Visit note: farm-equipment rental firm, six-rotor crop-spraying drone

They rent spraying drones to growers by the day. Customers land them hard, put them away dirty and lose anything loose. They and similar firms would take 200 a year. It is a middle-priced product: robust first, but no luxury.

What they need:
- It carries 15 litres (15 kg) of spray and empties the tank within one flight.
- It runs on 44.4 V, to suit their chargers. Plan on 5.3 kW in a fully loaded hover, for 0.12 hours.
- It treats a strip at least 4 m wide from 2 m above the crop.
- If one motor stops, the other five can still bring it down without a fall, even with a full tank.
- It weighs no more than 26 kg with batteries and an empty tank, because two people lift it.
- It works from a pad 2.8 m across.
- For transport it fits a trailer bed 1.7 m square, under a shelf at 450 mm, with its propellers on. The customer packs it without tools and without loose parts.
- It survives a level landing at 1 m/s with a full tank, with nothing bent.
- It stands outdoors in gusts of 22 m/s.
- Their filling hoses end in a 30 mm nozzle, and the truck may stand on either side.
- A blocked strainer can be cleaned by hand in the field with the tank full. The tank is drained and rinsed in place.
- Pesticide, fertiliser, dust and the wash-down hose get everywhere. The electronics must live with that.
- Their depots repair with hand tools and ordinary metric fasteners.

Our side: we mill, turn, cut and bend sheet, weld, print and form plastics. Our regular suppliers do castings, forgings, extrusions, mouldings, rubber, springs, circuit boards, wiring and surface treatment, and we buy flight parts from catalogues.

The designer's answer:

**What has to be lifted**

I budget 21 kg dry, so 36 kg full. Metal tubes and plates could add about 2 kg, so I size the structure for 38 kg, or 373 N.

With one motor stopped, the opposite one must idle to keep balance, so four rotors carry everything: at least 93 N each. I choose 120 N. Four then give 480 N, and all six give 720 N, 1.9 times the weight.

Propeller size follows from the power limit. A 28 inch (711 mm) propeller sweeps 0.40 m². At 36 kg the ideal power is about 460 W a rotor. With a rotor merit of 0.65 and 85% electrical efficiency, six draw 5.0 kW; at 38 kg they draw 5.4 kW. Propellers of 24 inches would need 5.8 kW even at 36 kg, so they lose.

In a 38 kg hover each shaft needs about 2.1 N m at 3,400 rpm, and full thrust needs about 4.1 N m at 4,800 rpm. A direct-drive outrunner of 135 rpm/V, rated 2.8 N m with 4.2 N m peak, covers the hover without a gearbox. Its peak passes the need at full thrust by only 2%, so a bench run must confirm the 120 N. Neighbours turn in opposite directions for yaw control.

Two 12-cell 11 Ah packs in parallel hold 977 Wh. A flight of 0.12 h at 5.3 kW takes 636 Wh, or 65%.

**Getting 2.5 m onto a 1.7 m trailer**

The motors stand on a 900 mm radius, which leaves 189 mm between propeller tips and a span of 2,511 mm. With rigid arms, the motors' centres alone need a square of 2 × 900 × cos 15° = 1,739 mm, so the arms must fold. Folding down fails: the arm is only 315 mm above the ground, and the outer part is about 500 mm long. I fold sideways, 100 degrees clockwise, about a vertical pivot at 457 mm radius. The motors come in to 618 mm, and with the blades turned nearly crosswise to a line from the body's centre everything lies within about 1.53 m.

Full thrust puts 120 N × 443 mm = 53 N m on each hinge. A sliding sleeve would be a simpler lock, but 0.1 mm of play across the 35 mm joint becomes 1.3 mm at the motor, and it grows with wear. Instead, a hand screw drives a 20 degree taper into a seat 0.35 mm off its axis, which draws two flat faces shut. A leaf spring clicks on the screw's eight-sided collar and also stops it after five turns, so it can't be lost. I estimate that the joint holds 100 N m; a proof load must confirm it. Disc springs on the pivot give about 1.7 N m of friction, which keeps a folded arm where it is put on level ground.

The arm tubes are 26 × 1.5 mm aluminium. At the root clamp, 120 N × 660 mm over a section modulus of 669 mm³ gives 118 MPa. The inner tube is 7075-T6, for reserve against knocks; the outer one, at 71 MPa, is 6061-T6. Carbon tube would be lighter, but it can crack unseen under a clamp. A bent metal tube shows its damage, and a depot can saw a new one. Pinch collars and key screws hold the tubes.

**The body, and keeping spray out**

Two laser-cut 6061 plates, 2.5 mm thick and 33 mm apart, clamp the six milled root clamps between them. At 1,200 hinge halves of each kind a year, milling from 6061-T6 gives accurate bores and faces without casting tools. The canopy is formed from 2 mm ASA sheet on a foam gasket. A gust of 22 m/s is 300 Pa, about 23 N over its whole plan, shared by four M3 screws.

Side panels are bedded in sealant, leads leave through grommets, and a gland closes each arm tube. The gland also takes the pull off the wires' terminals. Two 12 AWG wires and a signal lead run inside each arm to an 80 A controller in the motor's box. They cross the hinge in a sheath through rounded 20 mm bores, and a loose coil in the inner tube pays out the slack when the arm folds.

**Tank, batteries and legs under one low shelf**

The tank hangs below the body with the packs between the two. On the roof, the packs would cover the avionics hatch. They slide out to the rear, away from the nose.

The tank is rotomoulded HDPE with a 3 mm wall. A blow-moulding tool is hard to pay for with 200 a year. Screws into a thin polyethylene wall would work loose, so two lashing straps pull the tank up against crossbars between the legs. Necks, ports and sump are turned from HDPE and spin-welded on. There is a filler on each side, with a 37 mm bore for the 30 mm nozzle.

A level landing at 1 m/s brings 19 J, if the rotors still carry the weight at touchdown. Each leg is an 18 × 2.5 mm tube splayed 32 degrees, and it acts as the spring. The four together absorb this at about 1.1 kN each. That force acts 150 mm outside the socket's mouth, so the stress is 165 N m / 417 mm³ = 396 MPa. 6061 would yield at 276 MPa, so the legs are 7075-T6, which yields at about 500 MPa. The 18 × 1.5 mm skids in 6061 reach about 243 MPa beside their tees, a thinner margin than the legs have.

**From sump to nozzles**

Emptying 15 litres in 7.2 minutes needs 2.1 L/min. Four 0.6 L/min nozzles give 2.4. A bought diaphragm pump of 5 L/min at 3.5 bar has ample reserve: it needs about 0.08 N m at that pressure before losses, against 0.15 N m rated. The nozzles hang under the side and front motors, 471 and 942 mm either side of the centre line, which saves a separate boom. The tap comes before the filter, so with the tap shut the bowl unscrews under a full tank. With the bowl off and the tap open, the tank drains.

**Assembly and service**

Fittings are welded to the tank first. The two side frames close round it, and pump, filter and straps follow. The arms are built complete with their wires and screwed to the bottom plate, which is then set on the legs. Panels, top plate, avionics and canopy close the body; hoses and batteries come next, and propellers last. A motor comes off with its plate by four screws and a plug. A whole arm means lifting the top plate, the price of a shut bay.

**Check against the brief**

- 15 litres: designed for 16 in all, with 15 below the necks; to be confirmed by filling.
- Emptying in one flight: met, 6.3 minutes.
- 44.4 V: met. 5.3 kW for 0.12 h: the energy is there; the draw is to be flight-tested, but the sums give 5.4 kW at 38 kg and 5.6 kW at 39 kg. Weight must come off, down to about 37 kg full, or the buyer be asked for more power.
- 4 m strip: four 110 degree fans cover it geometrically, 2 × (0.94 + 2 × tan 55°) = 7.6 m; evenness to be tested.
- One motor stopped: 480 N against 373 N. The four motors then need about 3.2 N m, above their rating but within their peak, so only for the way down. Control is to be tested, and yaw will be weak: the fifth motor can push it only one way, so the flight controller must be set to let the aircraft turn on the way down.
- 26 kg: not shown yet. The budget is 21 to about 23 kg, but a rough sum of the model's pieces and wires comes to about 24 kg. They must be added up exactly and the aircraft weighed; above 23 kg the thrust and landing sums must be redone.
- 2.8 m pad: met, 2.51 m.
- 1.7 m bed: met only with the blades turned nearly crosswise, 1.53 m. Nothing parks them there, so they need tying for the road.
- 450 mm shelf: met, 383 mm.
- No tools for packing: met. No loose parts: met for folding and locking the arms, missed for the road, since the propellers' ties are loose parts. A rough road may also swing the arms against their friction. A strap fixed to each arm must hold the folded arm to the body and its blades nearly crosswise, all turned the same way, since exactly crosswise some tips would touch. It must stow clear of the propeller. Its anchors are still to be worked out, since a plain loop slides along the tubes, and so is a hold that stops the blades both ways. The filler caps and the filter's bowl come right off, so each needs a tether.
- Landing at 1 m/s: to be drop-tested; legs and skids hold by calculation on level ground. Landing on one skid has only half the spring and could bend it; the buyer must be asked whether it has to survive that too.
- 22 m/s gusts: the canopy's load is small; the standing aircraft is to be tested.
- Filling from both sides: met.
- Strainer: met. Draining: met for the tank when level, though some 10 ml stays in the fillers and the hose to the tap. At 10 degrees of tilt I expect 0.2 to 0.3 litres to stay behind. Rinsing: water goes in by the fillers and out by the tap; whether it reaches every corner is to be tested.
- Chemicals and washing: to be tested. The motors are open for cooling and need varnished windings and sealed bearings. The battery and balance plugs lie in the open and need seals.
- Depot repairs: partly missed. Metric screws hold the arm tubes, and also the lugs of the wires inside: a two-pole plug, 16 mm wide, would have to be unsoldered to pass the gland's 11.5 mm. The gland's seal is slit and comes off sideways, so the lugs and the signal lead's plug draw through and a tube comes off. Swapped lugs would ruin a speed controller, so the terminals are marked red and black like the wires. The landing gear's bonded fittings must be warmed before a leg or skid comes free. Pinch screws must replace the bond: each tee still needs a second collar, for the tube that runs through it, and the drop test must show that it holds.
- Price: not costed.

Three hazards stay open. The low stance leaves only 39 mm under the sump and the filter, so stubble can touch them; the sump is a solid boss with a sideways outlet, but the filter is exposed and needs a guard. The flight supply has no main fuse, because a blown one would drop the aircraft. A shorted arm could then burn, so each arm's feed has its own 80 A fuse on the power board, above the 60 A that an arm draws at most. It costs only one motor when it blows. A bench short must show that it breaks the packs' full current, and fast enough for the other arms to keep their supply. It is soldered, so a depot changes the board, which comes as a spare with its leads on. The battery leads ahead of these fuses stay unprotected, and need sleeves against chafing. Pulling the battery plugs is the only hard stop. They lie inside the ring of propellers, so a guarded second radio stop must cut the speed controllers' signals, even if the flight controller hangs. Still to be worked out is a switch in the six signal leads that opens on command, yet stays closed when its own link or supply fails in the air. The model below has neither this stop, nor the straps for the road, nor the tees' second collars, nor the guard, sleeves, seals and tethers; all of them hold up its release.

design.py (build123d, millimetres) builds the pieces and their assembly, and ends with product, the parts list, where each made piece names the folder of its shop programs. Its other words: bodies: what moves as one, the first standing still; joins: how the copies of a body hold; joints: a tree, each at 0 in the pose drawn; stops: copies that meet at the end of a range; cables: drawn only; order: each copy with the way it comes from, and how far; show: about six seconds of the product at work; bends: pressed aside as the other moves; carries: the load of its use; yearly: how many are made in a year; spec: the ratings, loads, sizes and flows of such a product; drives: what moves each axis; tools: tool points with their payload; balances: it walks, flies, swims or balances. Part 1 of 4:

FILE: design.py
"""Six-rotor crop sprayer of the 15 litre class. The nose is +y; arm 1 points along +x."""

import math

from build123d import *


# ---------------------------------------------------------------- layout
ARMS = range(6)
ARM_STEP = 60
RED_ARMS, BLACK_ARMS = (1, 2), (0, 3, 4, 5)
NOZZLE_ARMS = (0, 1, 2, 3)
CW_ARMS, CCW_ARMS = (0, 2, 4), (1, 3, 5)  # neighbours turn against each other, for full control of yaw
PARKED = (87, -32, 44, 87, -29, 23)
ARM_Z = 315
ROOT_R, HINGE_R, MOTOR_R = 220, 457, 900
CLEAR = {3: 3.4, 4: 4.5, 6: 6.6}  # clearance holes
SINK_D = 6.8  # countersink for ISO 10642 M3
LEAD_IN = 0.5

# ---------------------------------------------------------------- body
PLATE_T = 2.5
BODY_GAP = 33
BODY_FLAT, BODY_CORNER, BODY_ROUND = 204, 222, 12
FLOOR_Z, ROOF_Z = ARM_Z - BODY_GAP / 2, ARM_Z + BODY_GAP / 2
BELLY_Z, DECK_Z = FLOOR_Z - PLATE_T, ROOF_Z + PLATE_T
HATCH_D = 210
SPACER_R, SPACER_D, SPACER_THREAD = 146, 7, 9
CANOPY_SEATS, PLAIN_SEATS = (30, 150, 210, 330), (90, 270)
PANEL_R, PANEL_T, PANEL_L, PANEL_H, PANEL_SCREW = 200, 2, 180, BODY_GAP - 0.2, 74  # bedded in silicone sealant, so that the bay is shut against spray
PLAIN_SIDES, NOSE_SIDE, LAMP_SIDE = (30, 150, 210, 330), 90, 270
GROMMETS, GROMMET_HOLE = ((-102, -64), (-86, -83), (86, -83), (102, -64)), 14  # one for each battery lead, beside the packs' way in
PUMP_GROMMET, PUMP_GROMMET_BORE = (150, 46), 10.5
LEAD_D, LEAD_Z = 6.5, 322  # 8 AWG
LEAD_CLAMPS, LEAD_SLANTS = ((-76, -47), (-60, -60), (60, -60), (76, -47)), (-57, -49, 49, 57)
PLUG_HOLE = 10  # passes the plug of a signal lead
DRAIN_R, DRAIN_D = 125, 3  # six weep holes drain the bay, and let the barometer breathe
CANOPY_R, CANOPY_SHOULDER, CANOPY_CROWN = (156, 153, 94), 31, 48
CANOPY_T, CANOPY_SHEET, CANOPY_EDGE = 1.6, 2, 3.5
FLANGE_R, FLANGE_FLAT, FLANGE_T = 159, 141, 1.25  # the sheet thins most at the foot
SEAL_T, SEAL_FITTED, SEAL_FLAT = 2, 1.3, 129  # closed-cell foam under the canopy
CANOPY_Z = DECK_Z + SEAL_FITTED
DECK_W, DECK_L, DECK_T, DECK_ROUND, DECK_SCREW = 90, 232, 1.5, 6, (34, 106)
DECK_FLANGE, DECK_BEND = (184, 10), 1.5  # length and depth of the edges that are folded into the hatch; they keep the deck from ringing with the rotors
CONTROLLER, PAD_T = (72, 46, 17), 3
MODULE, MODULE_Y = (40, 34, 12), 72
BOARD_FLAT, BOARD_T, POST_H, POST_D = 66, 2, 8, 7
BOARD_Z = FLOOR_Z + POST_H
BOARD_SCREWS = [(x, y) for x in (-58, 58) for y in (-33.5, 33.5)]
TERMINAL_R, TERMINAL_PITCH, TERMINAL_W, TERMINAL_H = 58, 12, 8, 5  # M4, for the arms' wires: their lugs pass a gland, which a two-pole plug can't
TERMINALS, LUG_Z = [(TERMINAL_R, side * TERMINAL_PITCH / 2) for side in (1, -1)], BOARD_Z + BOARD_T + TERMINAL_H - ARM_Z  # plus, minus, from an arm's axis
LUG_T, LUG_L, LUG_D, LUG_DROP = 1, 17, 5.6, 2  # the barrel hangs beyond the board's edge, below the leads that cross it
FUSE, FUSE_R = (10, 7, 4), 47.5  # one in each arm's feed
BATTERY_EYE = 4.5  # 8 AWG
BATTERY_PADS = ((-38, -19), (-11, -24), (11, -24), (38, -19))  # plus and minus of the left pack, minus and plus of the right; the poles' pads lie 7 mm apart
PUMP_PADS, MODULE_PADS = ((22, 30), (28, 30)), ((-28, 18), (-28, 24))  # plus, minus
NOSE_W, NOSE_L, NOSE_H, NOSE_T, NOSE_SCREW = 68, 46, 30, 2, 27
NOSE_EARS, NOSE_SLOT, NOSE_SLOT_X = (82, 42, 3), (26, 4), 36.5  # a slotted ear on each side: width over both, length and thickness
NOSE_CABLE, NOSE_PORT_X, NOSE_ROOF = 20, -17, 5
RECEIVER = (30, 22, 10)
MAST_Y, MAST_D, MAST_H, MAST_FOOT = 30, 8, 39, (18, 3)
MAST_STUD, MAST_RELIEF = (6, 1, 14), 1.5  # thread, pitch and length
MAST_PEG, MAST_PEG_Y, MAST_PEG_HOLE = 2.4, 6.6, 2.6  # points the mast, and with it the compass, to the nose
ANTENNA_D, ANTENNA_H = 58, 13
ANTENNA_SLEEVE, ANTENNA_FLAT = (14, 10), 6
BEZEL, LAMP_D, LAMP_SCREW = (38, 20, 10), 13, 14

# ---------------------------------------------------------------- arms
TUBE_D, TUBE_WALL = 26, 1.5
TUBE_BORE, CABLE_BORE, KEY_HOLE = 26.1, 18, 3.2
HINGE_BORE, MOUTH_ROUND, SHEATH_D = 20, 2, 12  # the sheathed wires slide over these rounded mouths as the arm folds
COLLAR_D, COLLAR_L, NECK_D = 33, 12, 31
EAR_T, EAR_REACH, EAR_SCREW = 12, 8, 4  # reach and screw, beyond the collar
CORNER_R = 3.5
SLIT, SLIT_SAW, SLIT_AT = 1.2, 50, (5.5, -20)
BLOCK_H = 35
ROOT_MOUTH, ROOT_BACK, ROOT_SEAT, ROOT_KEY = 20, -58, -52, -34
GLAND_M, GLAND_PITCH, GLAND_THREAD, GLAND_L = 16, 1.5, 8, 22  # M16 x 1.5 in each root clamp: it shuts the tube off from the bay, and takes the wires' pull off their terminals
ARM_WIRES, WIRE_R = ((4.2, -30), (4.2, -150), (2.4, 90)), 2.8  # plus, minus and signal: diameter, and angle round the arm's axis
WING_L, WING_T = 30, 8
ROOT_SCREWS = [(x, side * y) for x, y in ((-12, 24), (-16, 34), (-52, 18.5)) for side in (-1, 1)]
ROOT_BOSS, ROOT_THREAD = 6, 7
HINGE_W = 32
FIXED_MOUTH, FIXED_BACK, FIXED_SEAT, FIXED_KEY = -59, -21, -6, -14
FOLD_MOUTH, FOLD_BACK, FOLD_SEAT, FOLD_KEY = 46, 16, 3, 10
WINDOW_W, WINDOW_FROM_MOUTH = 11, 13
PIVOT_Y, PIVOT_D, LUG_R, KNUCKLE_H = -26, 6, 6.5, 17
BUSH_D, BUSH_L, BUSH_FLANGE, BUSH_LIP = 8, 8, 12, 1
DISC_D, DISC_BORE, DISC_T, DISC_RISE = 12.5, 6.2, 0.7, 0.1  # DIN 2093 A 12.5, pressed from a rise of 0.3; two nested pairs give 1.2 kN and hold a folded arm by 1.7 N m
BUSH_FACE = KNUCKLE_H / 2 + BUSH_LIP
FORK = (-BUSH_FACE, BUSH_FACE + 0.3)
SLEEVE_SEAT, SLEEVE_FLANGE, SLEEVE_LIP, SLEEVE_LIFT = 8, 10, 1, 0.5  # a sleeve slides in the upper lug, and hands the discs' force down to the knuckle
DISC_Z = BLOCK_H / 2 + SLEEVE_LIFT + SLEEVE_LIP
PIVOT_TOP = DISC_Z + 2 * (2 * DISC_T + DISC_RISE)
PIVOT_L, PIVOT_THREAD, PIVOT_WASHER = 40, 9.5, (12, 6.4, 1.6)  # the shoulder ends 1 mm short of the nut, which sets the discs: half a turn past touching
FOLD, HEEL, HEEL_T = 100, (11, 16), 4
LATCH_H, LATCH_Y, LATCH_SLOT, LATCH_FLOOR, LATCH_TIP, LATCH_RELIEF = 26, 37.5, 26, -15, 3, 3
TONGUE_H, TONGUE_Y, TONGUE_TIP, TONGUE_HEEL = 24, (17, 24.5), -13.5, 8
LOCK_X, LOCK_Z, LOCK_M, LOCK_PITCH, LOCK_TURNS = -7, -5, 10, 1.25, 5  # below the tube's axis, where thrust pries the hinge open
CONE_ANGLE, CONE_SEAT, CONE_L, CONE_DRAW = 20, 8, 5, 0.35  # a self-holding taper; its seat lies off the screw's axis, so it draws the hinge shut
CONE_TAPER = 2 * math.tan(math.radians(CONE_ANGLE / 2))  # mm of diameter in a mm
LOCK_RELIEF, LOCK_NECK, LOCK_SPARE = 2, 8, 2.5  # from where the taper first touches, the screw is free to go on by LOCK_SPARE; the whole draw takes 2
CLICK_FLATS, CLICK_T = 25, 2.5  # an eight-sided collar
STEM_D, STEM_END, TOMMY_D, TOMMY_L, TOMMY_Z = 9, 36, 4, 35, 32  # the cross bar that a hand turns it by; it stays clear of the leaf over the spare travel
LEAF_T, LEAF_WINDOW, LEAF_RAIL = 0.8, 13, 3  # the window's sides click on the collar, and its far end keeps the screw captive
LEAF_SEAT, LEAF_HEEL, LEAF_THREAD = -15.5, 9.5, 6  # z and inner y of a step under the block, which leaves the leaf 24 mm to bend in
LEAF_SCREWS = [(-14, 13), (-5.5, 13)]
CLICK_Z = LATCH_Y - TONGUE_Y[1] + LOCK_SPARE
LOCK_BODY = CLICK_Z - LOCK_RELIEF
LEAF_STOP = TONGUE_Y[1] + CLICK_Z + CLICK_T + LOCK_TURNS * LOCK_PITCH
MOUNT_MOUTH, MOUNT_BACK, MOUNT_SEAT, MOUNT_KEY = -100, -80, -61, -70
MOUNT_L, MOUNT_W, MOUNT_H, MOUNT_ROUND, MOUNT_LID = 108, 54, 22, 3, 3
ROOM_L, ROOM_W, ROOM_ROUND = 96, 48, 12
MOUNT_SCREWS = [(x, y) for x in (-48.5, 48.5) for y in (-22, 22)]
PHASE_SLOT, PHASE_X, PHASE_PITCH, PHASE_D = (6.5, 13.7), 31.5, 3.6, 3
SINK_T, FIN_H, FIN_T, FINS = 2.5, 3, 1.5, (-13.5, -4.5, 4.5, 13.5)
SINK_DRAIN = (40, 0)  # lets out what runs along the arm into the motor's box
ESC, ESC_X, ESC_SCREWS = (62, 36, 11), -11, (-34, 12)
PHASE_SOCKET, PHASE_PLUG_L = (10, 21, 8), 12  # MR60, on top of the controller
TIE_R, TIE_TAIL = (360, 690), 9
COIL, COIL_R, COIL_TURNS = (176, 380), 8.8, 4  # from and to along the arm: the wires lie in a loose coil in the inner tube, with 75 mm of slack for the 45 that folding takes
SHEATH_FROM = HINGE_R - 68
INNER_TUBE = (ROOT_R + ROOT_SEAT, HINGE_R + FIXED_SEAT)
OUTER_TUBE = (HINGE_R + FOLD_SEAT, MOTOR_R + MOUNT_SEAT)
INNER_KEYS = (ROOT_KEY - ROOT_SEAT, HINGE_R + FIXED_KEY - INNER_TUBE[0])
OUTER_KEYS = (FOLD_KEY - FOLD_SEAT, MOTOR_R + MOUNT_KEY - OUTER_TUBE[0])

# ---------------------------------------------------------------- motor and propeller, from the motor's foot
MOTOR_Z = MOUNT_H / 2 + MOUNT_LID
MOTOR_D, MOTOR_H = 80, 32
BASE_D, BASE_RIM, BASE_HUB_D, BASE_HUB_H, BASE_PCD = 76, 2, 48, 5.5, 40
BASE_VENT_W, BASE_VENT_ARC = 7, 30
TOWER_D, TOWER_H = 32, 23
BEARING_ID, BEARING_OD, BEARING_W, BEARING_SPLIT, BEARING_LAND = 12, 24, 6, 15.8, 21  # 6901
RACEWAY = (15, 2.4)
BEARING_SEAT = BEARING_OD + 0.03  # the lower bearing is bonded in it; the upper one slides
WAVE_D, WAVE_BORE, WAVE_H = 23.7, 20.5, 1  # 2 high when free; under the upper outer ring, it preloads both bearings the way that thrust acts
BEARING_Z = (3.5, TOWER_H - BEARING_W)
STATOR_D, STATOR_Z, STATOR_H, SLOTS, POLES = 70, BASE_HUB_H, 18, 36, 42
RING_ID, RING_Z, RING_H, MAGNET_T = 76, 4, 21.5, 2.5
BELL_T, BELL_HUB_D, BELL_HUB_Z, BELL_NOSE_D, BELL_SPIGOT, BELL_CROWN_D = 3, 31, 24, 15, 1.5, 72
BELL_VENTS, BELL_VENT_W, BELL_VENT_Z = 12, 12, 28.4
SHAFT_HEAD_D, SHAFT_HEAD_H, SHAFT_PRESS, SHAFT_THREAD = 15, 2, 12.03, 10
SHAFT_D, SHAFT_END = BEARING_ID - 0.01, BEARING_Z[0] + 0.3  # slides into its bearings, and ends short so that its screw clamps their inner rings
WASHER_D, WASHER_T = 15, 1.5
SPACER_BORE, SPACER_L = BEARING_ID + 0.1, BEARING_Z[1] - BEARING_Z[0] - BEARING_W
HUB_D, HUB_H, PILOT_D, PROP_PCD, PROP_HOLE = 36, 7, 10, 23, 3.2  # the usual 10 mm pilot and four M3 on 23
PRESSURE_D, PRESSURE_T = 34, 2.5
EDGE_LAND, CAMBER = 0.5, 0.04
# radius, leading edge, trailing edge, blade angle, thickness: 28 x 9.2 inches
BLADE = [(7, 14, 14, 0, 6), (22, 15, 16, 0, 6), (40, 16, 20, 3, 5.6), (60, 19, 28, 10, 5.2), (80, 23, 35, 15, 4.8), (100, 26, 39, 17, 4.5),
         (125, 28, 41, 16, 4.3), (150, 28, 40, 14, 4.1), (175, 27, 38, 12, 3.9), (200, 25, 35, 10.5, 3.7), (225, 23, 32, 9.5, 3.4), (250, 21, 29, 8.5, 3.1),
         (275, 20, 25, 7.5, 2.8), (300, 18, 21, 7, 2.5), (322, 16, 17, 6.5, 2.2), (338, 13, 14, 6.5, 2), (349, 8, 11, 6, 1.7), (355.5, 1, 8, 6, 1.4)]

# ---------------------------------------------------------------- landing gear
LEG_D, LEG_WALL, SKID_WALL, BAR_WALL, LEG_BORE = 18, 2.5, 1.5, 3, 18.1
LEG_Y, SPLAY = 100, 32
SKID_X, SKID_L = 300, 500
SLEEVE_D, SLEEVE_L = 30, 130
SKID_Z = SLEEVE_D / 2
TANK_BAR_Z, PUMP_BAR_Z = 228, 120
FITTING_D = 23
TEE_L, TEE_SHOULDER, TEE_H, TEE_WEB, TEE_SCREW = 39, 11, 36, 12, (15.5, 24)
TEE_PAD, TEE_PAD_W = 13.5, 7  # for the key screw of the tube that runs through
SOCKET_D, SOCKET_H, SOCKET_SHOULDER, SOCKET_SEAT, SOCKET_SCREW_Z, SOCKET_SLIT_Z, SOCKET_KEY_Z, SOCKET_EAR = 26, 48, 24, 12, 42, 8, 19, 9
SOCKET_SAW_OFF = 6  # the slit is sawn from beside the ears and runs on into the gusset, so that the screw can close the collar
FOOT, FOOT_SCREW = (42, 41, 6), (15, 16)
BLOCK_FLANGE, BLOCK_WEB, WEB_PITCH = 4, 8, 11
BAR_BOLT_Y = 40
BAR_FLATS, BAR_FLAT_L = 16, 100  # across and along the two flats of the pump's bar, which seat the pump plate and the filter bracket
SIN, COS = math.sin(math.radians(SPLAY)), math.cos(math.radians(SPLAY))


def leg_x(z):
    return SKID_X - (z - SKID_Z) * SIN / COS


LEG_L = (BELLY_Z - SKID_Z) / COS - TEE_SHOULDER - SOCKET_SEAT
BAR_L = 2 * (LEG_Y - TEE_SHOULDER)
FEET = [(side * leg_x(BELLY_Z), end * LEG_Y) for side in (-1, 1) for end in (-1, 1)]
FOOT_HOLES, WEB_HOLES = [(u * FOOT_SCREW[0], v * FOOT_SCREW[1]) for u in (-1, 1) for v in (-1, 1)], [((k - 1.5) * WEB_PITCH, 0) for k in range(4)]
LEG_SCREWS, WEB_SCREWS = ([(x + dx, y + dy) for x, y in FEET for dx, dy in spots] for spots in (FOOT_HOLES, WEB_HOLES))

# ---------------------------------------------------------------- tank, tray and spray gear
TANK_WALL, TANK_ROUND, TANK_PARTING = 3, 10, 186
# centres of the rounded edges, by level: z, then corners in one quadrant
TANK_SIDE, KEEL_Y = 168, 54
TANK_LEVELS = [(TANK_PARTING, [(TANK_SIDE, 183)]), (150, [(150, 176), (TANK_SIDE, 130)]), (102, [(102, 150), (148, 110), (TANK_SIDE, 70)]), (82, [(102, 120), (148, 80), (TANK_SIDE, KEEL_Y)]), (70, [(24, KEEL_Y)])]
SHOULDER_TOP = 237
SHOULDER_LEVELS = [(182, (90, 160, 170)), (202, (90, 150, 150)), (SHOULDER_TOP - TANK_ROUND, (94, 134, 98))]  # z, then inner x, outer x, y
BRIDGE_X, BRIDGE_LEVELS = 104, [(182, (112, 160)), (206, (112, 132))]  # joins the shoulders ahead of the batteries: z, then near and far y
SLING_Y, SLING_W, SLING_T = 39, 25, 1.5  # two straps under the tank carry it from the crossbars, and draw its seats up against them
SEAT_Y, SEAT_RISE, SEAT_INNER, SEAT_FOOT = 52, 22, 120, 170  # a 45 degree seat under each crossbar; it ends 2 mm short of the tees, which stop it lengthwise
SEAT_Z = TANK_BAR_Z - TANK_SIDE + leg_x(TANK_BAR_Z) - math.sqrt(2) * (LEG_D / 2 + SLING_T + TANK_ROUND)
TANK_TOP, SUMP_Z = TANK_PARTING + TANK_ROUND, TANK_LEVELS[-1][0] - TANK_ROUND
FILLER_X, FILLER_Y, SPOUT_D, SPOUT_FROM, ROOT_BLEND = 248, -160, 34, 146, 3
RISER_D, RISER_Z, RISER_ROUND = 62, (168, 210), (20, 4)
NECK_M, NECK_PITCH, NECK_H, NECK_BORE, NECK_HOLE, NECK_THREAD, NECK_FLANGE = 50, 2, 15, 37, 41, 8, 54  # M50 x 2; turned, and spun on by its thread, since the mould forms none
CAP_D, CAP_H, CAP_T, GASKET_T, GASKET_SQUEEZE = 60, 16, 2.5, 2, 0.35
PORT_D, PORT_H, PORT_HOLE, PORT_M, PORT_PITCH = 34, 9, 21, 16, 1.5  # M16 x 1.5
PORT_DRIVE = (28, 3, 5)  # circle, diameter and depth of the holes that the welding tool spins it by
FLUTE_Y, FLUTE_L, FLUTE_D, FLUTE_DEPTH = (-70, 70), 150, 28, 5  # stiffen the top
VENTS = ((-114, 77), (114, 77))  # a breather on each shoulder
LEVEL_AT = (0, 100)  # y and z in the right wall, between the straps
SUMP_D, SUMP_H, SUMP_EDGE, SUMP_WELL, SUMP_FLAT, SUMP_AXIS = 44, 21, 2, 14, 19, -11  # welded under the floor's lowest point; its stud leaves sideways, so that only this solid boss can meet the ground
STUD_M, STUD_PITCH, STUD_THREAD, STUD_L = 14, 1.5, 12, 21  # M14 x 1.5
TAP_Y, FILTER_Y, TAP_Z = 30, -29, 56  # below the tank's floor: with the filter's bowl off, the tap runs the tank dry
FILTER_D, FILTER_L, FILTER_PORT, FILTER_SCREW = 34, 31, 22, 10
BOWL_M, BOWL_PITCH, BOWL_THREAD, BOWL_L = 28, 2, 10, 28
HANGER_W, HANGER_FOOT, HANGER_EDGE, HANGER_WINDOW = 96, 9, 15, (68, 18, 5)  # the bracket of tap and filter, of the tray's sheet
TRAY_T, TRAY_BEND, TRAY_Z, TRAY_HALF = 3, 3.5, 198, 64  # it hangs from the belly by its walls, and carries only the batteries
TRAY_NEAR, TRAY_FAR, TRAY_LIP, TRAY_WING, TRAY_REACH = -120, 83, 38, 58, 92
TRAY_BOLTS = [(x, y) for x in (-83, 83) for y in (-36, 36)]
TRAY_WINDOW, WALL_WINDOW = (84, 104, 14), (64, 52, 12)  # width, length, corner
PACK, PACK_ROUND = (64, 195, 91), 4  # 12S 11 Ah on edge
PACK_FRONT = TRAY_FAR + TRAY_BEND
PACK_FACE = PACK_FRONT - PACK[1]
STRAP_W, STRAP_T, STRAP_Z = 25, 1.5, 208  # draws the packs against the tray's lip
PACK_PAD = (20, 100, 6)  # foam under the belly presses each pack down
PUMP_X, PUMP_Y, PUMP_D, PUMP_L, PUMP_HEAD, PUMP_DROP = 302, -36, 42, 82, 44, 23
PUMP_SCREW_Y, METER_Y = (-2, 38), 18
PUMP_FLANGE, HEAD_SCREWS, HEAD_GRIP = 6, [(x, z) for x in (-16, 16) for z in (-16, 16)], 35
PUMP_PLATE_Z = PUMP_BAR_Z + BAR_FLATS / 2
PUMP_BEAM_W, PUMP_ARM_W, PUMP_ARM_Y = 18, 24, 30
BRACKET_T = 4  # pump and nozzle plates
NOZZLE_Z, NOZZLE_X, NOZZLE_SCREW_Y, NOZZLE_PLATE, NOZZLE_HOLE = -40, 42, 9, (36, 8, -55), 12.5
HOSE_D, HOSE_Z, PUSH_FIT = 8, -17.2, 19
HOSE_SIDE, HOSE_SWING = (1, 1, -1, -1), 45  # the hoses lie toward the nose

X, Y, Z = Vector(1, 0, 0), Vector(0, 1, 0), Vector(0, 0, 1)
ON_FLOOR = (Align.CENTER, Align.CENTER, Align.MIN)
CUT = Mode.SUBTRACT


# ================================================================ features
def polar(r, angle):
    return r * math.cos(math.radians(angle)), r * math.sin(math.radians(angle))


def circle_of(diameter, count, start=0):
    return [polar(diameter / 2, start + k * 360 / count) for k in range(count)]


def rod(d, start, end, mode=Mode.ADD):
    """A round boss or hole between two points."""
    way = Vector(end) - Vector(start)
    with Locations(Plane(origin=start, z_dir=way)):
        Cylinder(d / 2, way.length, align=ON_FLOOR, mode=mode)


def brick(xs, ys, zs, mode=Mode.ADD):
    with Locations((sum(xs) / 2, sum(ys) / 2, sum(zs) / 2)):
        Box(abs(xs[1] - xs[0]), abs(ys[1] - ys[0]), abs(zs[1] - zs[0]), mode=mode)


def holes(d, spots, z0, z1):
    with Locations(*[(x, y, (z0 + z1) / 2) for x, y in spots]):
        Cylinder(d / 2, abs(z1 - z0), mode=CUT)


def turned(profile, mode=Mode.ADD, at=Plane.XY):
    """Revolves a profile of (diameter, z) about the plane's normal."""
    with BuildSketch(Plane(origin=at.origin, x_dir=at.x_dir, z_dir=-at.y_dir)) as half:
        Polygon(*[(d / 2, z) for d, z in profile], align=None)
    revolve(half.sketch, Axis(at.origin, at.z_dir), mode=mode)


def seat(d, mouth, inward, depth):
    """A flat-bottomed bore with its lead-in."""
    turned([(0, 0), (d + 2 * LEAD_IN, 0), (d, LEAD_IN), (d, depth), (0, depth)], CUT, Plane(origin=mouth, z_dir=inward))


def tapped(m, mouth, inward, depth):
    """A blind thread, with the drill's run-on and point beyond it."""
    core = m - {3: 0.5, 4: 0.7}[m]
    turned([(0, 0), (m, 0), (m, depth), (core, depth), (core, depth + 2), (0, depth + 2 + 0.3 * core)], CUT, Plane(origin=mouth, z_dir=inward))


def countersinks(spots, face, outward=Z):
    with Locations(*[Plane(origin=(x, y, face), z_dir=outward) for x, y in spots]):
        CounterSinkHole(CLEAR[3] / 2, SINK_D / 2, counter_sink_angle=90)


def nearest(sketch, *points):
    return [sketch.vertices().sort_by_distance((x, y, 0))[0] for x, y in points]


def tangent(centre, r, point, side):
    """Where a line from the point touches the circle."""
    dx, dy = point[0] - centre[0], point[1] - centre[1]
    x, y = polar(r, math.degrees(math.atan2(dy, dx) + side * math.acos(r / math.hypot(dx, dy))))
    return centre[0] + x, centre[1] + y


def collar_section(plane, d, ears=(-1,), thick=EAR_T, ear=EAR_REACH):
    """A ring's outside with pinch ears along the plane's x."""
    with BuildSketch(plane) as section:
        Circle(d / 2)
        reach = d / 2 + ear
        with Locations(*[(side * reach / 2, 0) for side in ears]):
            Rectangle(reach, thick)
        fillet(nearest(section, *[(side * math.sqrt(d * d - thick * thick) / 2, y) for side in ears for y in (-thick / 2, thick / 2)]), CORNER_R)
    return section.sketch


def pinch_at(mouth, root):
    return mouth - math.copysign(COLLAR_L / 2, mouth - root), -COLLAR_D / 2 - EAR_SCREW


def slit_at(mouth, root):
    return mouth + math.copysign(SLIT_AT[0], mouth - root), SLIT_AT[1]


def tube_socket(mouth, root, shoulder, through, bore=CABLE_BORE):
    """Neck, slit collar and bore for an arm tube along x; the cable bore runs on to x = through."""
    way = math.copysign(1, mouth - root)
    rod(NECK_D, (root, 0, 0), (mouth, 0, 0))
    extrude(collar_section(Plane.YZ.offset(mouth), COLLAR_D), amount=COLLAR_L, dir=-way * X)
    seat(TUBE_BORE, (mouth, 0, 0), -way * X, abs(mouth - shoulder))
    rod(bore, (mouth, 0, 0), (through, 0, 0), CUT)
    holes(SLIT_SAW, [slit_at(mouth, root)], -SLIT / 2, SLIT / 2)
    holes(CLEAR[3], [pinch_at(mouth, root)], 0, EAR_T / 2)
    holes(3, [pinch_at(mouth, root)], -EAR_T / 2, 0)


def window_ends(mouth, root):
    way = math.copysign(1, mouth - root)
    return mouth - way * (WINDOW_FROM_MOUTH + WINDOW_W / 2), root + way * (1 + WINDOW_W / 2)


def window(mouth, root):
    """Lightens the neck and lets the collar close."""
    a, b = window_ends(mouth, root)
    with BuildSketch(Plane.XZ) as slot:
        with Locations(((a + b) / 2, 0)):
            SlotCenterToCenter(abs(a - b), WINDOW_W)
    extrude(slot.sketch, amount=NECK_D / 2 + 0.5, both=True, mode=CUT)


def vent_slots(r, width, arc, z0, z1):
    with BuildSketch(Plane.XY.offset(z0)) as slots:
        for k in range(6):
            with BuildLine(mode=Mode.PRIVATE) as line:
                CenterArc((0, 0), r, 60 * k - arc / 2, arc)
            SlotArc(line.edge(), width)
    extrude(slots.sketch, amount=z1 - z0, dir=Z, mode=CUT)


def on_arms(spots, r):
    """Points given from the radius r of an arm, for all six arms."""
    return [tuple(Vector(r + x, y).rotate(Axis.Z, ARM_STEP * i))[:2] for i in ARMS for x, y in spots]


def spacer_spots(angles):
    return [polar(SPACER_R, a) for a in angles]


BASE_SCREWS, PROP_SCREWS = circle_of(BASE_PCD, 4, 45), circle_of(PROP_PCD, 4)
DECK_SCREWS = [(x * DECK_SCREW[0], y * DECK_SCREW[1]) for x in (-1, 1) for y in (-1, 1)]
TOP_SCREWS = on_arms(ROOT_SCREWS, ROOT_R) + spacer_spots(PLAIN_SEATS) + WEB_SCREWS
BELLY_SCREWS = on_arms(ROOT_SCREWS, ROOT_R) + spacer_spots(CANOPY_SEATS + PLAIN_SEATS)


# ================================================================ body
def body_outline():
    with BuildSketch() as outline:
        RegularPolygon(BODY_FLAT, 6, major_radius=False)
        RegularPolygon(BODY_CORNER, 6, major_radius=False, rotation=30, mode=Mode.INTERSECT)
        fillet(outline.vertices(), BODY_ROUND)
    return outline.sketch


def make_top_plate():
    with BuildPart() as plate:
        extrude(body_outline(), amount=PLATE_T)
        holes(HATCH_D, [(0, 0)], 0, PLATE_T)
        holes(CLEAR[3], spacer_spots(CANOPY_SEATS) + DECK_SCREWS, 0, PLATE_T)
        countersinks(TOP_SCREWS, PLATE_T)
    return plate.part


def make_bottom_plate():
    with BuildPart() as plate:
        extrude(body_outline(), amount=PLATE_T)
        countersinks([*BELLY_SCREWS, *BOARD_SCREWS, *LEAD_CLAMPS], 0, -Z)  # no head stands out over the batteries
        holes(CLEAR[4], LEG_SCREWS + TRAY_BOLTS, 0, PLATE_T)
        holes(DRAIN_D, circle_of(2 * DRAIN_R, len(ARMS)), 0, PLATE_T)
        holes(GROMMET_HOLE, [*GROMMETS, PUMP_GROMMET], 0, PLATE_T)
    return plate.part


def panel(port_x=None, screw=None):
    with BuildPart() as side:
        with BuildSketch():
            Rectangle(PANEL_L, PANEL_H)
            with GridLocations(2 * PANEL_SCREW, 0, 2, 1):
                Circle(CLEAR[3] / 2, mode=CUT)
            if screw:
                with Locations((port_x, 0)):
                    Circle(PLUG_HOLE / 2, mode=CUT)
                with GridLocations(2 * screw, 0, 2, 1):
                    Circle(CLEAR[3] / 2, mode=CUT)
        extrude(amount=PANEL_T)
    return side.part


def make_side_panel():
    return panel()


def make_nose_panel():
    return panel(NOSE_PORT_X, NOSE_SCREW)


def make_lamp_panel():
    return panel(0, LAMP_SCREW)


def make_spacer():
    with BuildPart() as spacer:
        Cylinder(SPACER_D / 2, BODY_GAP, align=ON_FLOOR)
        tapped(3, (0, 0, 0), Z, SPACER_THREAD)
        tapped(3, (0, 0, BODY_GAP), -Z, SPACER_THREAD)
    return spacer.part


def make_leg_block():
    """Stands over a leg's foot and shares its moment between the two plates."""
    with BuildPart() as block:
        Box(*FOOT[:2], BLOCK_FLANGE, align=ON_FLOOR)
        Box(FOOT[0], BLOCK_WEB, BODY_GAP, align=ON_FLOOR)
        holes(CLEAR[4], FOOT_HOLES, 0, BLOCK_FLANGE)
        for x, y in WEB_HOLES:
            tapped(3, (x, y, BODY_GAP), -Z, ROOT_THREAD)
    return block.part


def make_board_post():
    with BuildPart() as post:
        Cylinder(POST_D / 2, POST_H, align=ON_FLOOR)
        holes(CLEAR[3], [(0, 0)], 0, POST_H)
    return post.part


def make_power_board():
    with BuildPart() as board:
        with BuildSketch():
            RegularPolygon(BOARD_FLAT, 6, major_radius=False, rotation=30)
        extrude(amount=BOARD_T)
        holes(3.2, BOARD_SCREWS, 0, BOARD_T)
        holes(BATTERY_EYE, BATTERY_PADS, 0, BOARD_T)
        holes(2, PUMP_PADS + MODULE_PADS, 0, BOARD_T)
        holes(CLEAR[4], on_arms(TERMINALS, 0), 0, BOARD_T)
    return board.part


def canopy_form(inset):
    """The faceted hood, outside (0) or inside (the wall's thickness), carried on below its flange."""
    foot, shoulder, crown = (r * math.cos(math.radians(30)) for r in CANOPY_R)
    wall, roof = math.atan2(foot - shoulder, CANOPY_SHOULDER), math.atan2(CANOPY_CROWN - CANOPY_SHOULDER, shoulder - crown)
    half = (math.pi / 2 - wall - roof) / 2
    mitre = inset / math.cos(half)
    rows = [(-5, foot + 5 * math.tan(wall) - inset / math.cos(wall)),
            (CANOPY_SHOULDER - mitre * math.cos(roof + half), shoulder - mitre * math.sin(roof + half)),
            (CANOPY_CROWN - inset, crown - inset * math.tan(roof / 2))]
    with BuildPart() as hood:
        ConvexPolyhedron([(*polar(flat / math.cos(math.radians(30)), 60 * k), z) for z, flat in rows for k in range(6)])
        fillet([e for e in hood.edges() if e.center().Z > -4], CANOPY_EDGE - inset)
    return hood.part


def flange_outline():
    with BuildSketch() as outline:
        Circle(FLANGE_R)
        Rectangle(2 * FLANGE_R + 2, 2 * FLANGE_FLAT, mode=Mode.INTERSECT)
    return outline.sketch


def make_canopy():
    outside, inside = canopy_form(0), canopy_form(CANOPY_T)
    with BuildPart() as canopy:
        add(outside)
        split(bisect_by=Plane.XY)
        extrude(flange_outline(), amount=FLANGE_T)
        add(inside, mode=CUT)
        holes(CLEAR[3], spacer_spots(CANOPY_SEATS), 0, FLANGE_T)
    return canopy.part


def make_canopy_gasket():
    with BuildPart() as gasket:
        with BuildSketch():
            add(flange_outline())
            RegularPolygon(SEAL_FLAT, 6, major_radius=False, mode=CUT)
        extrude(amount=SEAL_T)
        holes(CLEAR[4], spacer_spots(CANOPY_SEATS), 0, SEAL_T)
    return gasket.part


DECK_WEB = DECK_W - 2 * (DECK_BEND + DECK_T)


def make_avionics_deck():
    (length, depth), t, edge = DECK_FLANGE, DECK_T, DECK_W / 2
    with BuildPart() as deck:
        with BuildSketch(Plane.XZ) as channel:
            Polygon((0, 0), (edge - t, 0), (edge - t, t - depth), (edge, t - depth), (edge, t), (0, t), align=None)
            fillet(nearest(channel, (edge - t, 0)), DECK_BEND)
            fillet(nearest(channel, (edge, t)), DECK_BEND + t)
        extrude(amount=length / 2, both=True)
        mirror(about=Plane.YZ)
        with BuildSketch():
            RectangleRounded(DECK_WEB, DECK_L, DECK_ROUND)
        extrude(amount=t)
        holes(CLEAR[3], DECK_SCREWS, 0, t)
    return deck.part


def make_nose_box():
    """Open toward the body at z = 0; +y is up."""
    with BuildPart() as box:
        with BuildSketch():
            RectangleRounded(NOSE_W, NOSE_H, 3)
        extrude(amount=NOSE_L)
        fillet(box.edges().group_by(Axis.Z)[-1], 2)
        width, length, thick = NOSE_EARS
        with BuildSketch(Plane.XZ.offset(thick - NOSE_H / 2)):
            with Locations((0, NOSE_L / 2)):
                RectangleRounded(width, length, 2)
                with GridLocations(2 * NOSE_SLOT_X, 0, 2, 1):
                    SlotOverall(*NOSE_SLOT, rotation=90, mode=CUT)
        extrude(amount=thick)
        with BuildSketch():
            RectangleRounded(NOSE_W - 2 * NOSE_T, NOSE_H - 2 * NOSE_T, 1)
        extrude(amount=NOSE_L - NOSE_T, mode=CUT)
        for side in (-1, 1):
            brick((side * (NOSE_SCREW - 3.5), side * (NOSE_W / 2 - 1)), (-3.5, 3.5), (0, 12))
        holes(2.3, [(-NOSE_SCREW, 0), (NOSE_SCREW, 0)], 0, 10)
        brick((1 - NOSE_W / 2, NOSE_W / 2 - 1), (NOSE_H / 2 - NOSE_ROOF, NOSE_H / 2 - 1), (12, NOSE_L - 1))  # thick under the mast
        rod(CLEAR[6], (0, 0, MAST_Y), (0, NOSE_H, MAST_Y), CUT)
        rod(PLUG_HOLE, (-NOSE_CABLE, 0, MAST_Y), (-NOSE_CABLE, NOSE_H, MAST_Y), CUT)
        rod(MAST_PEG, (0, NOSE_H / 2, MAST_Y + MAST_PEG_Y), (0, NOSE_H / 2 + MAST_FOOT[1] - 0.5, MAST_Y + MAST_PEG_Y))
    return box.part


STUD_ROOT = MAST_STUD[0] - 1.4 * MAST_STUD[1]
MAST_LOWER = [(MAST_STUD[0] - 1, -MAST_STUD[2]), (MAST_STUD[0], 0.5 - MAST_STUD[2]), (MAST_STUD[0], -MAST_RELIEF), (STUD_ROOT, -MAST_RELIEF), (STUD_ROOT, 0)]
MAST_STEM = [(MAST_D - 2 * LEAD_IN, MAST_H), (MAST_D, MAST_H - LEAD_IN), (MAST_D, MAST_FOOT[1] + 1), (MAST_D + 2, MAST_FOOT[1]), MAST_FOOT, (MAST_FOOT[0], 0)]
MAST_SCREW_Z = MAST_H - ANTENNA_SLEEVE[1] / 2


def make_mast():
    with BuildPart() as mast:
        turned([(0, MAST_H), *MAST_STEM, *reversed(MAST_LOWER), (0, -MAST_STUD[2])])
        holes(MAST_PEG_HOLE, [(0, MAST_PEG_Y)], 0, MAST_FOOT[1])
        rod(3, (0, -MAST_D, MAST_SCREW_Z), (0, MAST_D, MAST_SCREW_Z), CUT)
    return mast.part


def make_lamp_bezel():
    with BuildPart() as bezel:
        with BuildSketch():
            RectangleRounded(*BEZEL[:2], 4)
        extrude(amount=BEZEL[2])
        chamfer(bezel.edges().group_by(Axis.Z)[-1], 1)
        holes(LAMP_D + 0.4, [(0, 0)], 0, BEZEL[2])
        holes(LAMP_D + 3.4, [(0, 0)], 0, 3)
        holes(CLEAR[3], [(-LAMP_SCREW, 0), (LAMP_SCREW, 0)], 0, BEZEL[2])
    return bezel.part


# ================================================================ arms
FACE_HALF = (PANEL_R - ROOT_R * math.cos(math.radians(30))) / math.sin(math.radians(30))


def wing_screw(side):
    """Mouth and inward way of the thread for a side panel, in the root clamp."""
    return Vector(PANEL_R, -side * PANEL_SCREW).rotate(Axis.Z, side * 30) - X * ROOT_R, -X.rotate(Axis.Z, side * 30)


def make_root_clamp():
    tip = Vector(0, FACE_HALF) + X.rotate(Axis.Z, 120) * WING_L
    heel = tip - X.rotate(Axis.Z, 30) * WING_T
    waist, boss = BLOCK_H / 2, ROOT_SCREWS[-1]
    half = [(0, FACE_HALF), (tip.X, tip.Y), (heel.X, heel.Y), (heel.X, waist), (boss[0] + ROOT_BOSS + 4, waist), (boss[0] + ROOT_BOSS - 2, boss[1] + 5), (ROOT_BACK, boss[1] + 5)]
    with BuildPart() as clamp:
        with BuildSketch() as plan:
            Polygon(*half, *[(x, -y) for x, y in reversed(half)], align=None)
            fillet(nearest(plan, *[(x, side * y) for x, y in (half[3], half[4], half[6]) for side in (-1, 1)]), CORNER_R)
        extrude(amount=BODY_GAP / 2, both=True)
        tube_socket(ROOT_MOUTH, 0, ROOT_SEAT, ROOT_BACK, GLAND_M)
        for side in (-1, 1):
            for x, y in ROOT_SCREWS:
                tapped(3, (x, y, side * BODY_GAP / 2), -side * Z, ROOT_THREAD)
            tapped(3, *wing_screw(side), ROOT_THREAD)
        rod(3, (ROOT_KEY, 0, 0), (ROOT_KEY, waist, 0), CUT)
    return clamp.part


def tube(d, wall, length, drilled=()):
    """Along z from 0; drilled: (diameter, z, way, both walls)."""
    with BuildPart() as stock:
        with BuildSketch():
            Circle(d / 2)
            Circle(d / 2 - wall, mode=CUT)
        extrude(amount=length)
        for size, z, way, through in drilled:
            rod(size, Z * z - way * d * through, Z * z + way * d, CUT)
    return stock.part


def make_inner_tube():
    return tube(TUBE_D, TUBE_WALL, INNER_TUBE[1] - INNER_TUBE[0], [(KEY_HOLE, z, way, False) for z, way in zip(INNER_KEYS, (X, Y))])


def make_outer_tube():
    return tube(TUBE_D, TUBE_WALL, OUTER_TUBE[1] - OUTER_TUBE[0], [(KEY_HOLE, z, Y, False) for z in OUTER_KEYS])


def cable_mouth(inward):
    """The wires' sheath slides over this rounded edge when the arm folds."""
    at, r = Plane(origin=(0, 0, 0), z_dir=inward), HINGE_BORE / 2 + MOUTH_ROUND
    with BuildSketch(Plane(origin=at.origin, x_dir=at.x_dir, z_dir=-at.y_dir)) as half:
        Rectangle(r, MOUTH_ROUND, align=Align.MIN)
        with Locations((r, MOUTH_ROUND)):
            Circle(MOUTH_ROUND, mode=CUT)
    revolve(half.sketch, Axis(at.origin, at.z_dir), mode=CUT)


def make_fixed_hinge():
    side, pivot = HINGE_W / 2, (0, PIVOT_Y)
    with BuildPart() as hinge:
        with BuildSketch() as plan:
            Polygon((FIXED_BACK, side), (FIXED_BACK, -side), tangent(pivot, LUG_R, (FIXED_BACK, -side), 1), pivot, (0, side - LATCH_RELIEF), (-LATCH_RELIEF, side), align=None)
            with Locations(pivot):
                Circle(LUG_R)
            fillet(nearest(plan, (0, PIVOT_Y + LUG_R)), CORNER_R)
        extrude(amount=BLOCK_H / 2, both=True)
        brick((FIXED_BACK, 2 * LUG_R), (PIVOT_Y - 2 * LUG_R, -side), FORK, CUT)
        with BuildSketch() as latch:
            Polygon((FIXED_BACK, side - 1), (-2 * LATCH_RELIEF, side - 1), (-2 * LATCH_RELIEF, side), (LATCH_FLOOR, side), (LATCH_FLOOR, LATCH_SLOT), (LATCH_TIP, LATCH_SLOT), (LATCH_TIP, LATCH_Y), (FIXED_BACK, LATCH_Y), align=None)
            fillet(nearest(latch, (LATCH_FLOOR, side), (LATCH_FLOOR, LATCH_SLOT), (FIXED_BACK, LATCH_Y)), CORNER_R - 0.3)
        extrude(amount=LATCH_H / 2, both=True)
        tube_socket(FIXED_MOUTH, FIXED_BACK, FIXED_SEAT, 0, HINGE_BORE)
        window(FIXED_MOUTH, FIXED_BACK)
        cable_mouth(-X)
        holes(PIVOT_D, [pivot], -BLOCK_H / 2, 0)
        holes(SLEEVE_SEAT, [pivot], 0, BLOCK_H / 2)
        holes(3, [(FIXED_KEY, 0)], 0, BLOCK_H / 2)
        rod(LOCK_M, (LOCK_X, LATCH_SLOT, LOCK_Z), (LOCK_X, LATCH_Y, LOCK_Z), CUT)
        brick((FIXED_BACK, 0), (LEAF_HEEL, side), (-BLOCK_H / 2, LEAF_SEAT), CUT)
        for x, y in LEAF_SCREWS:
            tapped(3, (x, y, LEAF_SEAT), Z, LEAF_THREAD)
    return hinge.part


SLEEVE_TOP = DISC_Z - BUSH_FACE
SLEEVE_OUTSIDE = [(SLEEVE_SEAT - 0.43, 0), (SLEEVE_SEAT - 0.03, 0.4), (SLEEVE_SEAT - 0.03, SLEEVE_TOP - SLEEVE_LIP), (SLEEVE_FLANGE, SLEEVE_TOP - SLEEVE_LIP), (SLEEVE_FLANGE, SLEEVE_TOP)]


def make_pivot_sleeve():
    """z = 0 bears on the flange of the knuckle's upper bush."""
    with BuildPart() as sleeve:
        turned([(PIVOT_D, 0), *SLEEVE_OUTSIDE, (PIVOT_D, SLEEVE_TOP)])
    return sleeve.part


def make_folding_hinge():
    side, pivot = HINGE_W / 2, (0, PIVOT_Y)
    floor = -side - PIVOT_Y
    heel = [tuple(Vector(-x, y).rotate(Axis.Z, FOLD) + Vector(pivot))[:2] for x, y in ((HEEL[0], floor), (HEEL[1], floor), (HEEL[1], floor - HEEL_T))]  # lies on the fork's floor when folded
    with BuildPart() as hinge:
        brick((0, FOLD_BACK), (-side, side), (-BLOCK_H / 2, BLOCK_H / 2))
        with BuildSketch() as knuckle:
            Polygon((0, 0), pivot, tangent(pivot, LUG_R, heel[0], -1), *heel, (FOLD_BACK, -side), (FOLD_BACK, 0), align=None)
            with Locations(pivot):
                Circle(LUG_R)
            fillet(nearest(knuckle, (0, PIVOT_Y + LUG_R)), CORNER_R)
        extrude(amount=KNUCKLE_H / 2, both=True)
        with BuildSketch() as tongue:
            Polygon((0, 0), (FOLD_BACK, 0), (FOLD_BACK, side), (TONGUE_HEEL, TONGUE_Y[1]), (TONGUE_TIP, TONGUE_Y[1]), (TONGUE_TIP, TONGUE_Y[0]), (0, TONGUE_Y[0]), align=None)
            fillet(nearest(tongue, (TONGUE_TIP, TONGUE_Y[1]), (TONGUE_TIP, TONGUE_Y[0]), (0, TONGUE_Y[0])), CORNER_R - 0.3)
        extrude(amount=TONGUE_H / 2, both=True)
        tube_socket(FOLD_MOUTH, FOLD_BACK, FOLD_SEAT, 0, HINGE_BORE)
        window(FOLD_MOUTH, FOLD_BACK)
        cable_mouth(X)
        holes(BUSH_D, [pivot], -KNUCKLE_H / 2, KNUCKLE_H / 2)
        holes(3, [(FOLD_KEY, 0)], 0, BLOCK_H / 2)
        deep = TONGUE_Y[1] - TONGUE_Y[0]
        turned([(0, 0), (CONE_SEAT, 0), (CONE_SEAT - deep * CONE_TAPER, deep), (0, deep)], CUT, Plane(origin=(LOCK_X + CONE_DRAW, TONGUE_Y[1], LOCK_Z), z_dir=-Y))
    return hinge.part


def cone_d(z):
    return CONE_SEAT - 2 * CONE_DRAW + z * CONE_TAPER


LOCK_NOSE = [(cone_d(-CONE_L) - 0.8, -CONE_L), (cone_d(0.4 - CONE_L), 0.4 - CONE_L), (cone_d(LOCK_SPARE), LOCK_SPARE), (LOCK_M, LOCK_SPARE + 1)]


def make_lock_screw():
    """z = 0 lies in the tongue's face when the taper first touches its seat."""
    with BuildPart() as screw:
        turned([(0, -CONE_L), *LOCK_NOSE, (LOCK_M, LOCK_BODY), (LOCK_NECK, LOCK_BODY), (LOCK_NECK, CLICK_Z), (STEM_D, CLICK_Z), (STEM_D, STEM_END), (0, STEM_END)])
        with BuildSketch(Plane.XY.offset(CLICK_Z)):
            RegularPolygon(CLICK_FLATS / 2, 8, major_radius=False, rotation=22.5)
        extrude(amount=CLICK_T)
        rod(TOMMY_D, (-STEM_D, 0, TOMMY_Z), (STEM_D, 0, TOMMY_Z), CUT)
    return screw.part


def make_lock_spring():
    """A flat leaf under the latch, in the hinge's x and y. The collar holds it 0.4 to 0.7 aside in a click, and 1.4 between two, with 35 N."""
    (left, y), (right, _) = LEAF_SCREWS
    near, far = LOCK_X - LEAF_WINDOW / 2 - LEAF_RAIL, LOCK_X + LEAF_WINDOW / 2 + LEAF_RAIL
    heel, tip = LEAF_HEEL + 0.3, LEAF_STOP + 2.5
    with BuildPart() as leaf:
        with BuildSketch() as plan:
            Polygon((left - 4.5, heel), (right + 4.5, heel), (right + 4.5, y + 5), (far, LATCH_Y - 3), (far, tip), (near, tip), (near, LATCH_Y - 3), (left - 4.5, y + 5), align=None)
            fillet(plan.vertices(), 2)
            with Locations((LOCK_X, LEAF_STOP)):
                Rectangle(LEAF_WINDOW, LEAF_STOP - LATCH_Y + 0.5, align=(Align.CENTER, Align.MAX), mode=CUT)
        extrude(amount=LEAF_T)
        holes(3.2, LEAF_SCREWS, 0, LEAF_T)
    return leaf.part

def make_motor_mount():
    with BuildPart() as mount:
        with BuildSketch():
            with Locations(((MOUNT_BACK + MOUNT_L / 2) / 2, 0)):
                RectangleRounded(MOUNT_L / 2 - MOUNT_BACK, MOUNT_W, MOUNT_ROUND)
        extrude(amount=BLOCK_H / 2, both=True)
        for side in (-1, 1):
            brick((-MOUNT_L / 2, MOUNT_L), (-MOUNT_W, MOUNT_W), (side * MOUNT_H / 2, side * BLOCK_H), CUT)
            for shoulder in (-1, 1):
                brick((MOUNT_BACK, 0), (shoulder * HINGE_W / 2, shoulder * MOUNT_W), (side * MOUNT_H / 2, side * BLOCK_H), CUT)
        with BuildSketch():
            RectangleRounded(ROOM_L, ROOM_W, ROOM_ROUND)
        extrude(amount=MOUNT_H / 2, both=True, mode=CUT)
        tube_socket(MOUNT_MOUTH, MOUNT_BACK, MOUNT_SEAT, -ROOM_L / 2)
        holes(3, [(MOUNT_KEY, 0)], 0, BLOCK_H / 2)
        for side in (-1, 1):
            for x, y in MOUNT_SCREWS:
                tapped(3, (x, y, side * MOUNT_H / 2), -side * Z, ROOT_THREAD)
            rod(3, (ROOM_L / 2, side * NOZZLE_SCREW_Y, 0), (MOUNT_L / 2, side * NOZZLE_SCREW_Y, 0), CUT)
    return mount.part


def make_motor_plate():
    with BuildPart() as plate:
        with BuildSketch():
            RectangleRounded(MOUNT_L - 0.4, MOUNT_W, MOUNT_ROUND)
            Circle(BEARING_OD / 2, mode=CUT)
            with Locations((PHASE_X, 0)):
                SlotOverall(PHASE_SLOT[1], PHASE_SLOT[0], rotation=90, mode=CUT)
        extrude(amount=MOUNT_LID)
        holes(CLEAR[4], BASE_SCREWS, 0, MOUNT_LID)
        countersinks(MOUNT_SCREWS, MOUNT_LID)
    return plate.part


def sink_section():
    fins = [p for y in FINS for p in ((y - FIN_T / 2, -SINK_T), (y - FIN_T / 2, -SINK_T - FIN_H), (y + FIN_T / 2, -SINK_T - FIN_H), (y + FIN_T / 2, -SINK_T))]
    return [(-MOUNT_W / 2, -SINK_T), *fins, (MOUNT_W / 2, -SINK_T), (MOUNT_W / 2, 0), (-MOUNT_W / 2, 0)]


SINK_L = MOUNT_L - 1
SINK_HOLES = MOUNT_SCREWS + [(x, 0) for x in ESC_SCREWS]


def make_heat_sink():
    with BuildPart() as sink:
        with BuildSketch(Plane.YZ):
            Polygon(*sink_section(), align=None)
        extrude(amount=SINK_L / 2, both=True)
        holes(CLEAR[3], [*SINK_HOLES, SINK_DRAIN], -SINK_T, 0)
    return sink.part


def make_nozzle_plate():
    width, top, bottom = NOZZLE_PLATE
    with BuildPart() as plate:
        with BuildSketch():
            with Locations((0, (top + bottom) / 2)):
                RectangleRounded(width, top - bottom, 6)
        extrude(amount=BRACKET_T)
        holes(CLEAR[3], [(-NOZZLE_SCREW_Y, 0), (NOZZLE_SCREW_Y, 0)], 0, BRACKET_T)
        holes(NOZZLE_HOLE, [(0, NOZZLE_Z)], 0, BRACKET_T)
    return plate.part


# ================================================================ motor and propeller
BASE_OUTSIDE = [(BASE_D, 0), (BASE_D, BASE_RIM), (BASE_HUB_D, BASE_RIM), (BASE_HUB_D, BASE_HUB_H),
                (TOWER_D - 0.05, BASE_HUB_H), (TOWER_D - 0.05, TOWER_H - LEAD_IN), (TOWER_D - 1.05, TOWER_H)]


def make_motor_base():
    with BuildPart() as base:
        turned([(BEARING_LAND, 0), *BASE_OUTSIDE, (BEARING_LAND, TOWER_H)])
        seat(BEARING_SEAT, (0, 0, 0), Z, BEARING_Z[0] + BEARING_W)
        seat(BEARING_SEAT, (0, 0, TOWER_H), -Z, BEARING_W + WAVE_H)
        holes(4, BASE_SCREWS, 0, BASE_HUB_H)
        vent_slots(PHASE_X, BASE_VENT_W, BASE_VENT_ARC, 0, BASE_RIM)
    return base.part


RING_TOP = RING_Z + RING_H
BELL_UNDER = [(BELL_NOSE_D, TOWER_H), (BELL_NOSE_D, BELL_HUB_Z), (BELL_HUB_D, BELL_HUB_Z), (BELL_HUB_D, MOTOR_H - BELL_T), (BELL_CROWN_D - 1, MOTOR_H - BELL_T),
              (BELL_CROWN_D - 1, RING_TOP - BELL_SPIGOT), (RING_ID - 0.05, RING_TOP - BELL_SPIGOT), (RING_ID - 0.05, RING_TOP), (MOTOR_D, RING_TOP)]
BELL_OVER = [(MOTOR_D, MOTOR_H - 2), (BELL_CROWN_D, MOTOR_H)]


def make_motor_bell():
    with BuildPart() as bell:
        turned([(BEARING_ID, TOWER_H), *BELL_UNDER, *BELL_OVER, (BEARING_ID, MOTOR_H)])
        holes(SHAFT_HEAD_D + 1, [(0, 0)], MOTOR_H - SHAFT_HEAD_H, MOTOR_H)
        holes(3, PROP_SCREWS, BELL_HUB_Z, MOTOR_H)
        with Locations((0, 0, TOWER_H)):
            with PolarLocations(RING_ID / 2, BELL_VENTS):
                Box(12, BELL_VENT_W, BELL_VENT_Z - TOWER_H, align=ON_FLOOR, mode=CUT)  # the rim's vents draw air through the stator
    return bell.part


SHAFT_TOP = MOTOR_H + HUB_H + PRESSURE_T
SHAFT_LOWER = [(SHAFT_D - 1, SHAFT_END), (SHAFT_D, SHAFT_END + 0.5), (SHAFT_D, TOWER_H), (SHAFT_PRESS, TOWER_H + 0.3), (SHAFT_PRESS, MOTOR_H - SHAFT_HEAD_H), (SHAFT_HEAD_D, MOTOR_H - SHAFT_HEAD_H)]
SHAFT_UPPER = [(SHAFT_HEAD_D, MOTOR_H - 0.2), (PILOT_D - 0.05, MOTOR_H - 0.2), (PILOT_D - 0.05, SHAFT_TOP - 0.5), (PILOT_D - 1.05, SHAFT_TOP)]


def make_motor_shaft():
    with BuildPart() as shaft:
        turned([(0, SHAFT_END), *SHAFT_LOWER, *SHAFT_UPPER, (0, SHAFT_TOP)])
        tapped(4, (0, 0, SHAFT_END), Z, SHAFT_THREAD)
    return shaft.part


def make_bearing_spacer():
    return tube(WASHER_D, (WASHER_D - SPACER_BORE) / 2, SPACER_L)


def make_thrust_washer():
    with BuildPart() as washer:
        Cylinder(WASHER_D / 2, WASHER_T, align=ON_FLOOR)
        holes(CLEAR[4], [(0, 0)], 0, WASHER_T)
    return washer.part


def make_pressure_plate():
    with BuildPart() as plate:
        turned([(PILOT_D, 0), (PRESSURE_D, 0), (PRESSURE_D, PRESSURE_T - 1), (PRESSURE_D - 2, PRESSURE_T), (PILOT_D, PRESSURE_T)])
        holes(PROP_HOLE, PROP_SCREWS, 0, PRESSURE_T)
    return plate.part


def blade_line(row, hand, face):
    """Points across a blade from nose to tail: its top (face 1), camber line (0) or underside (-1)."""
    r, lead, trail, angle, thick = row
    chord, arch = lead + trail, CAMBER * min(angle / 6, 1)
    points = []
    for s in (0, 0.04, 0.12, 0.25, 0.42, 0.6, 0.8, 1):
        y, full = lead - s * chord, 2.6 * math.sqrt(s) * (1 - s)
        points.append(Vector(r, hand * y, HUB_H / 2 + y * math.tan(math.radians(angle)) + 4 * arch * chord * s * (1 - s) + face * (EDGE_LAND + (thick - EDGE_LAND) * full) / 2))
    return points


def blade_spline(points):
    return Edge.make_spline(points, parameters=[0, 0.1, 0.22, 0.36, 0.52, 0.68, 0.84, 1])


def propeller(hand):
    """Bought: carbon skins on foam, with a solid hub. Hand 1 turns anticlockwise, seen from above."""
    sections = []
    for row in BLADE:
        top, under = blade_line(row, hand, 1), blade_line(row, hand, -1)
        sections.append(Wire([blade_spline(top), Edge.make_line(top[-1], under[-1]), blade_spline(under), Edge.make_line(under[0], top[0])]))
    blade = Solid.make_loft(sections)
    with BuildPart() as prop:
        turned([(0, 0), (HUB_D - 0.4, 0), (HUB_D, HUB_H / 2 - 1), (HUB_D, HUB_H / 2 + 1), (HUB_D - 0.4, HUB_H), (0, HUB_H)])
        with PolarLocations(0, 2):
            add(blade)
        holes(PILOT_D, [(0, 0)], 0, HUB_H)
        holes(PROP_HOLE, PROP_SCREWS, 0, HUB_H)
    return prop.part


def make_ccw_propeller():
    return propeller(1)


def make_cw_propeller():
    return propeller(-1)


# ================================================================ landing gear
TEE_PAD_SECTION = [polar(FITTING_D / 2, -35), (TEE_PAD, -TEE_PAD_W / 2), (TEE_PAD, TEE_PAD_W / 2), (FITTING_D / 2, TEE_PAD_W / 2 + 2), (0, 0)]


def make_tee():
    """The tube that runs through along y is keyed by a screw and bonded; the slit and its two screws grip the one that stands in it along z."""
    r = FITTING_D / 2
    with BuildPart() as tee:
        with BuildSketch(Plane.XZ):
            Circle(r)
            Rectangle(FITTING_D, TEE_SHOULDER, align=(Align.CENTER, Align.MIN))
            Polygon(*TEE_PAD_SECTION, align=None)
        extrude(amount=TEE_L / 2, both=True)
        extrude(collar_section(Plane(origin=(0, 0, TEE_SHOULDER), x_dir=Y, z_dir=Z), FITTING_D, (-1, 1), TEE_WEB), amount=TEE_H - TEE_SHOULDER, dir=Z)
        seat(LEG_BORE, (0, TEE_L / 2, 0), -Y, TEE_L)
        seat(LEG_BORE, (0, 0, TEE_H), -Z, TEE_H - TEE_SHOULDER)
        brick((-SLIT / 2, SLIT / 2), (-TEE_L, TEE_L), (0, TEE_H), CUT)
        rod(3, (0, 0, 0), (TEE_PAD, 0, 0), CUT)
        for side in (-1, 1):
            y, z = side * TEE_SCREW[0], TEE_SCREW[1]
            rod(CLEAR[3], (0, y, z), (TEE_WEB / 2, y, z), CUT)
            rod(3, (0, y, z), (-TEE_WEB / 2, y, z), CUT)
    return tee.part
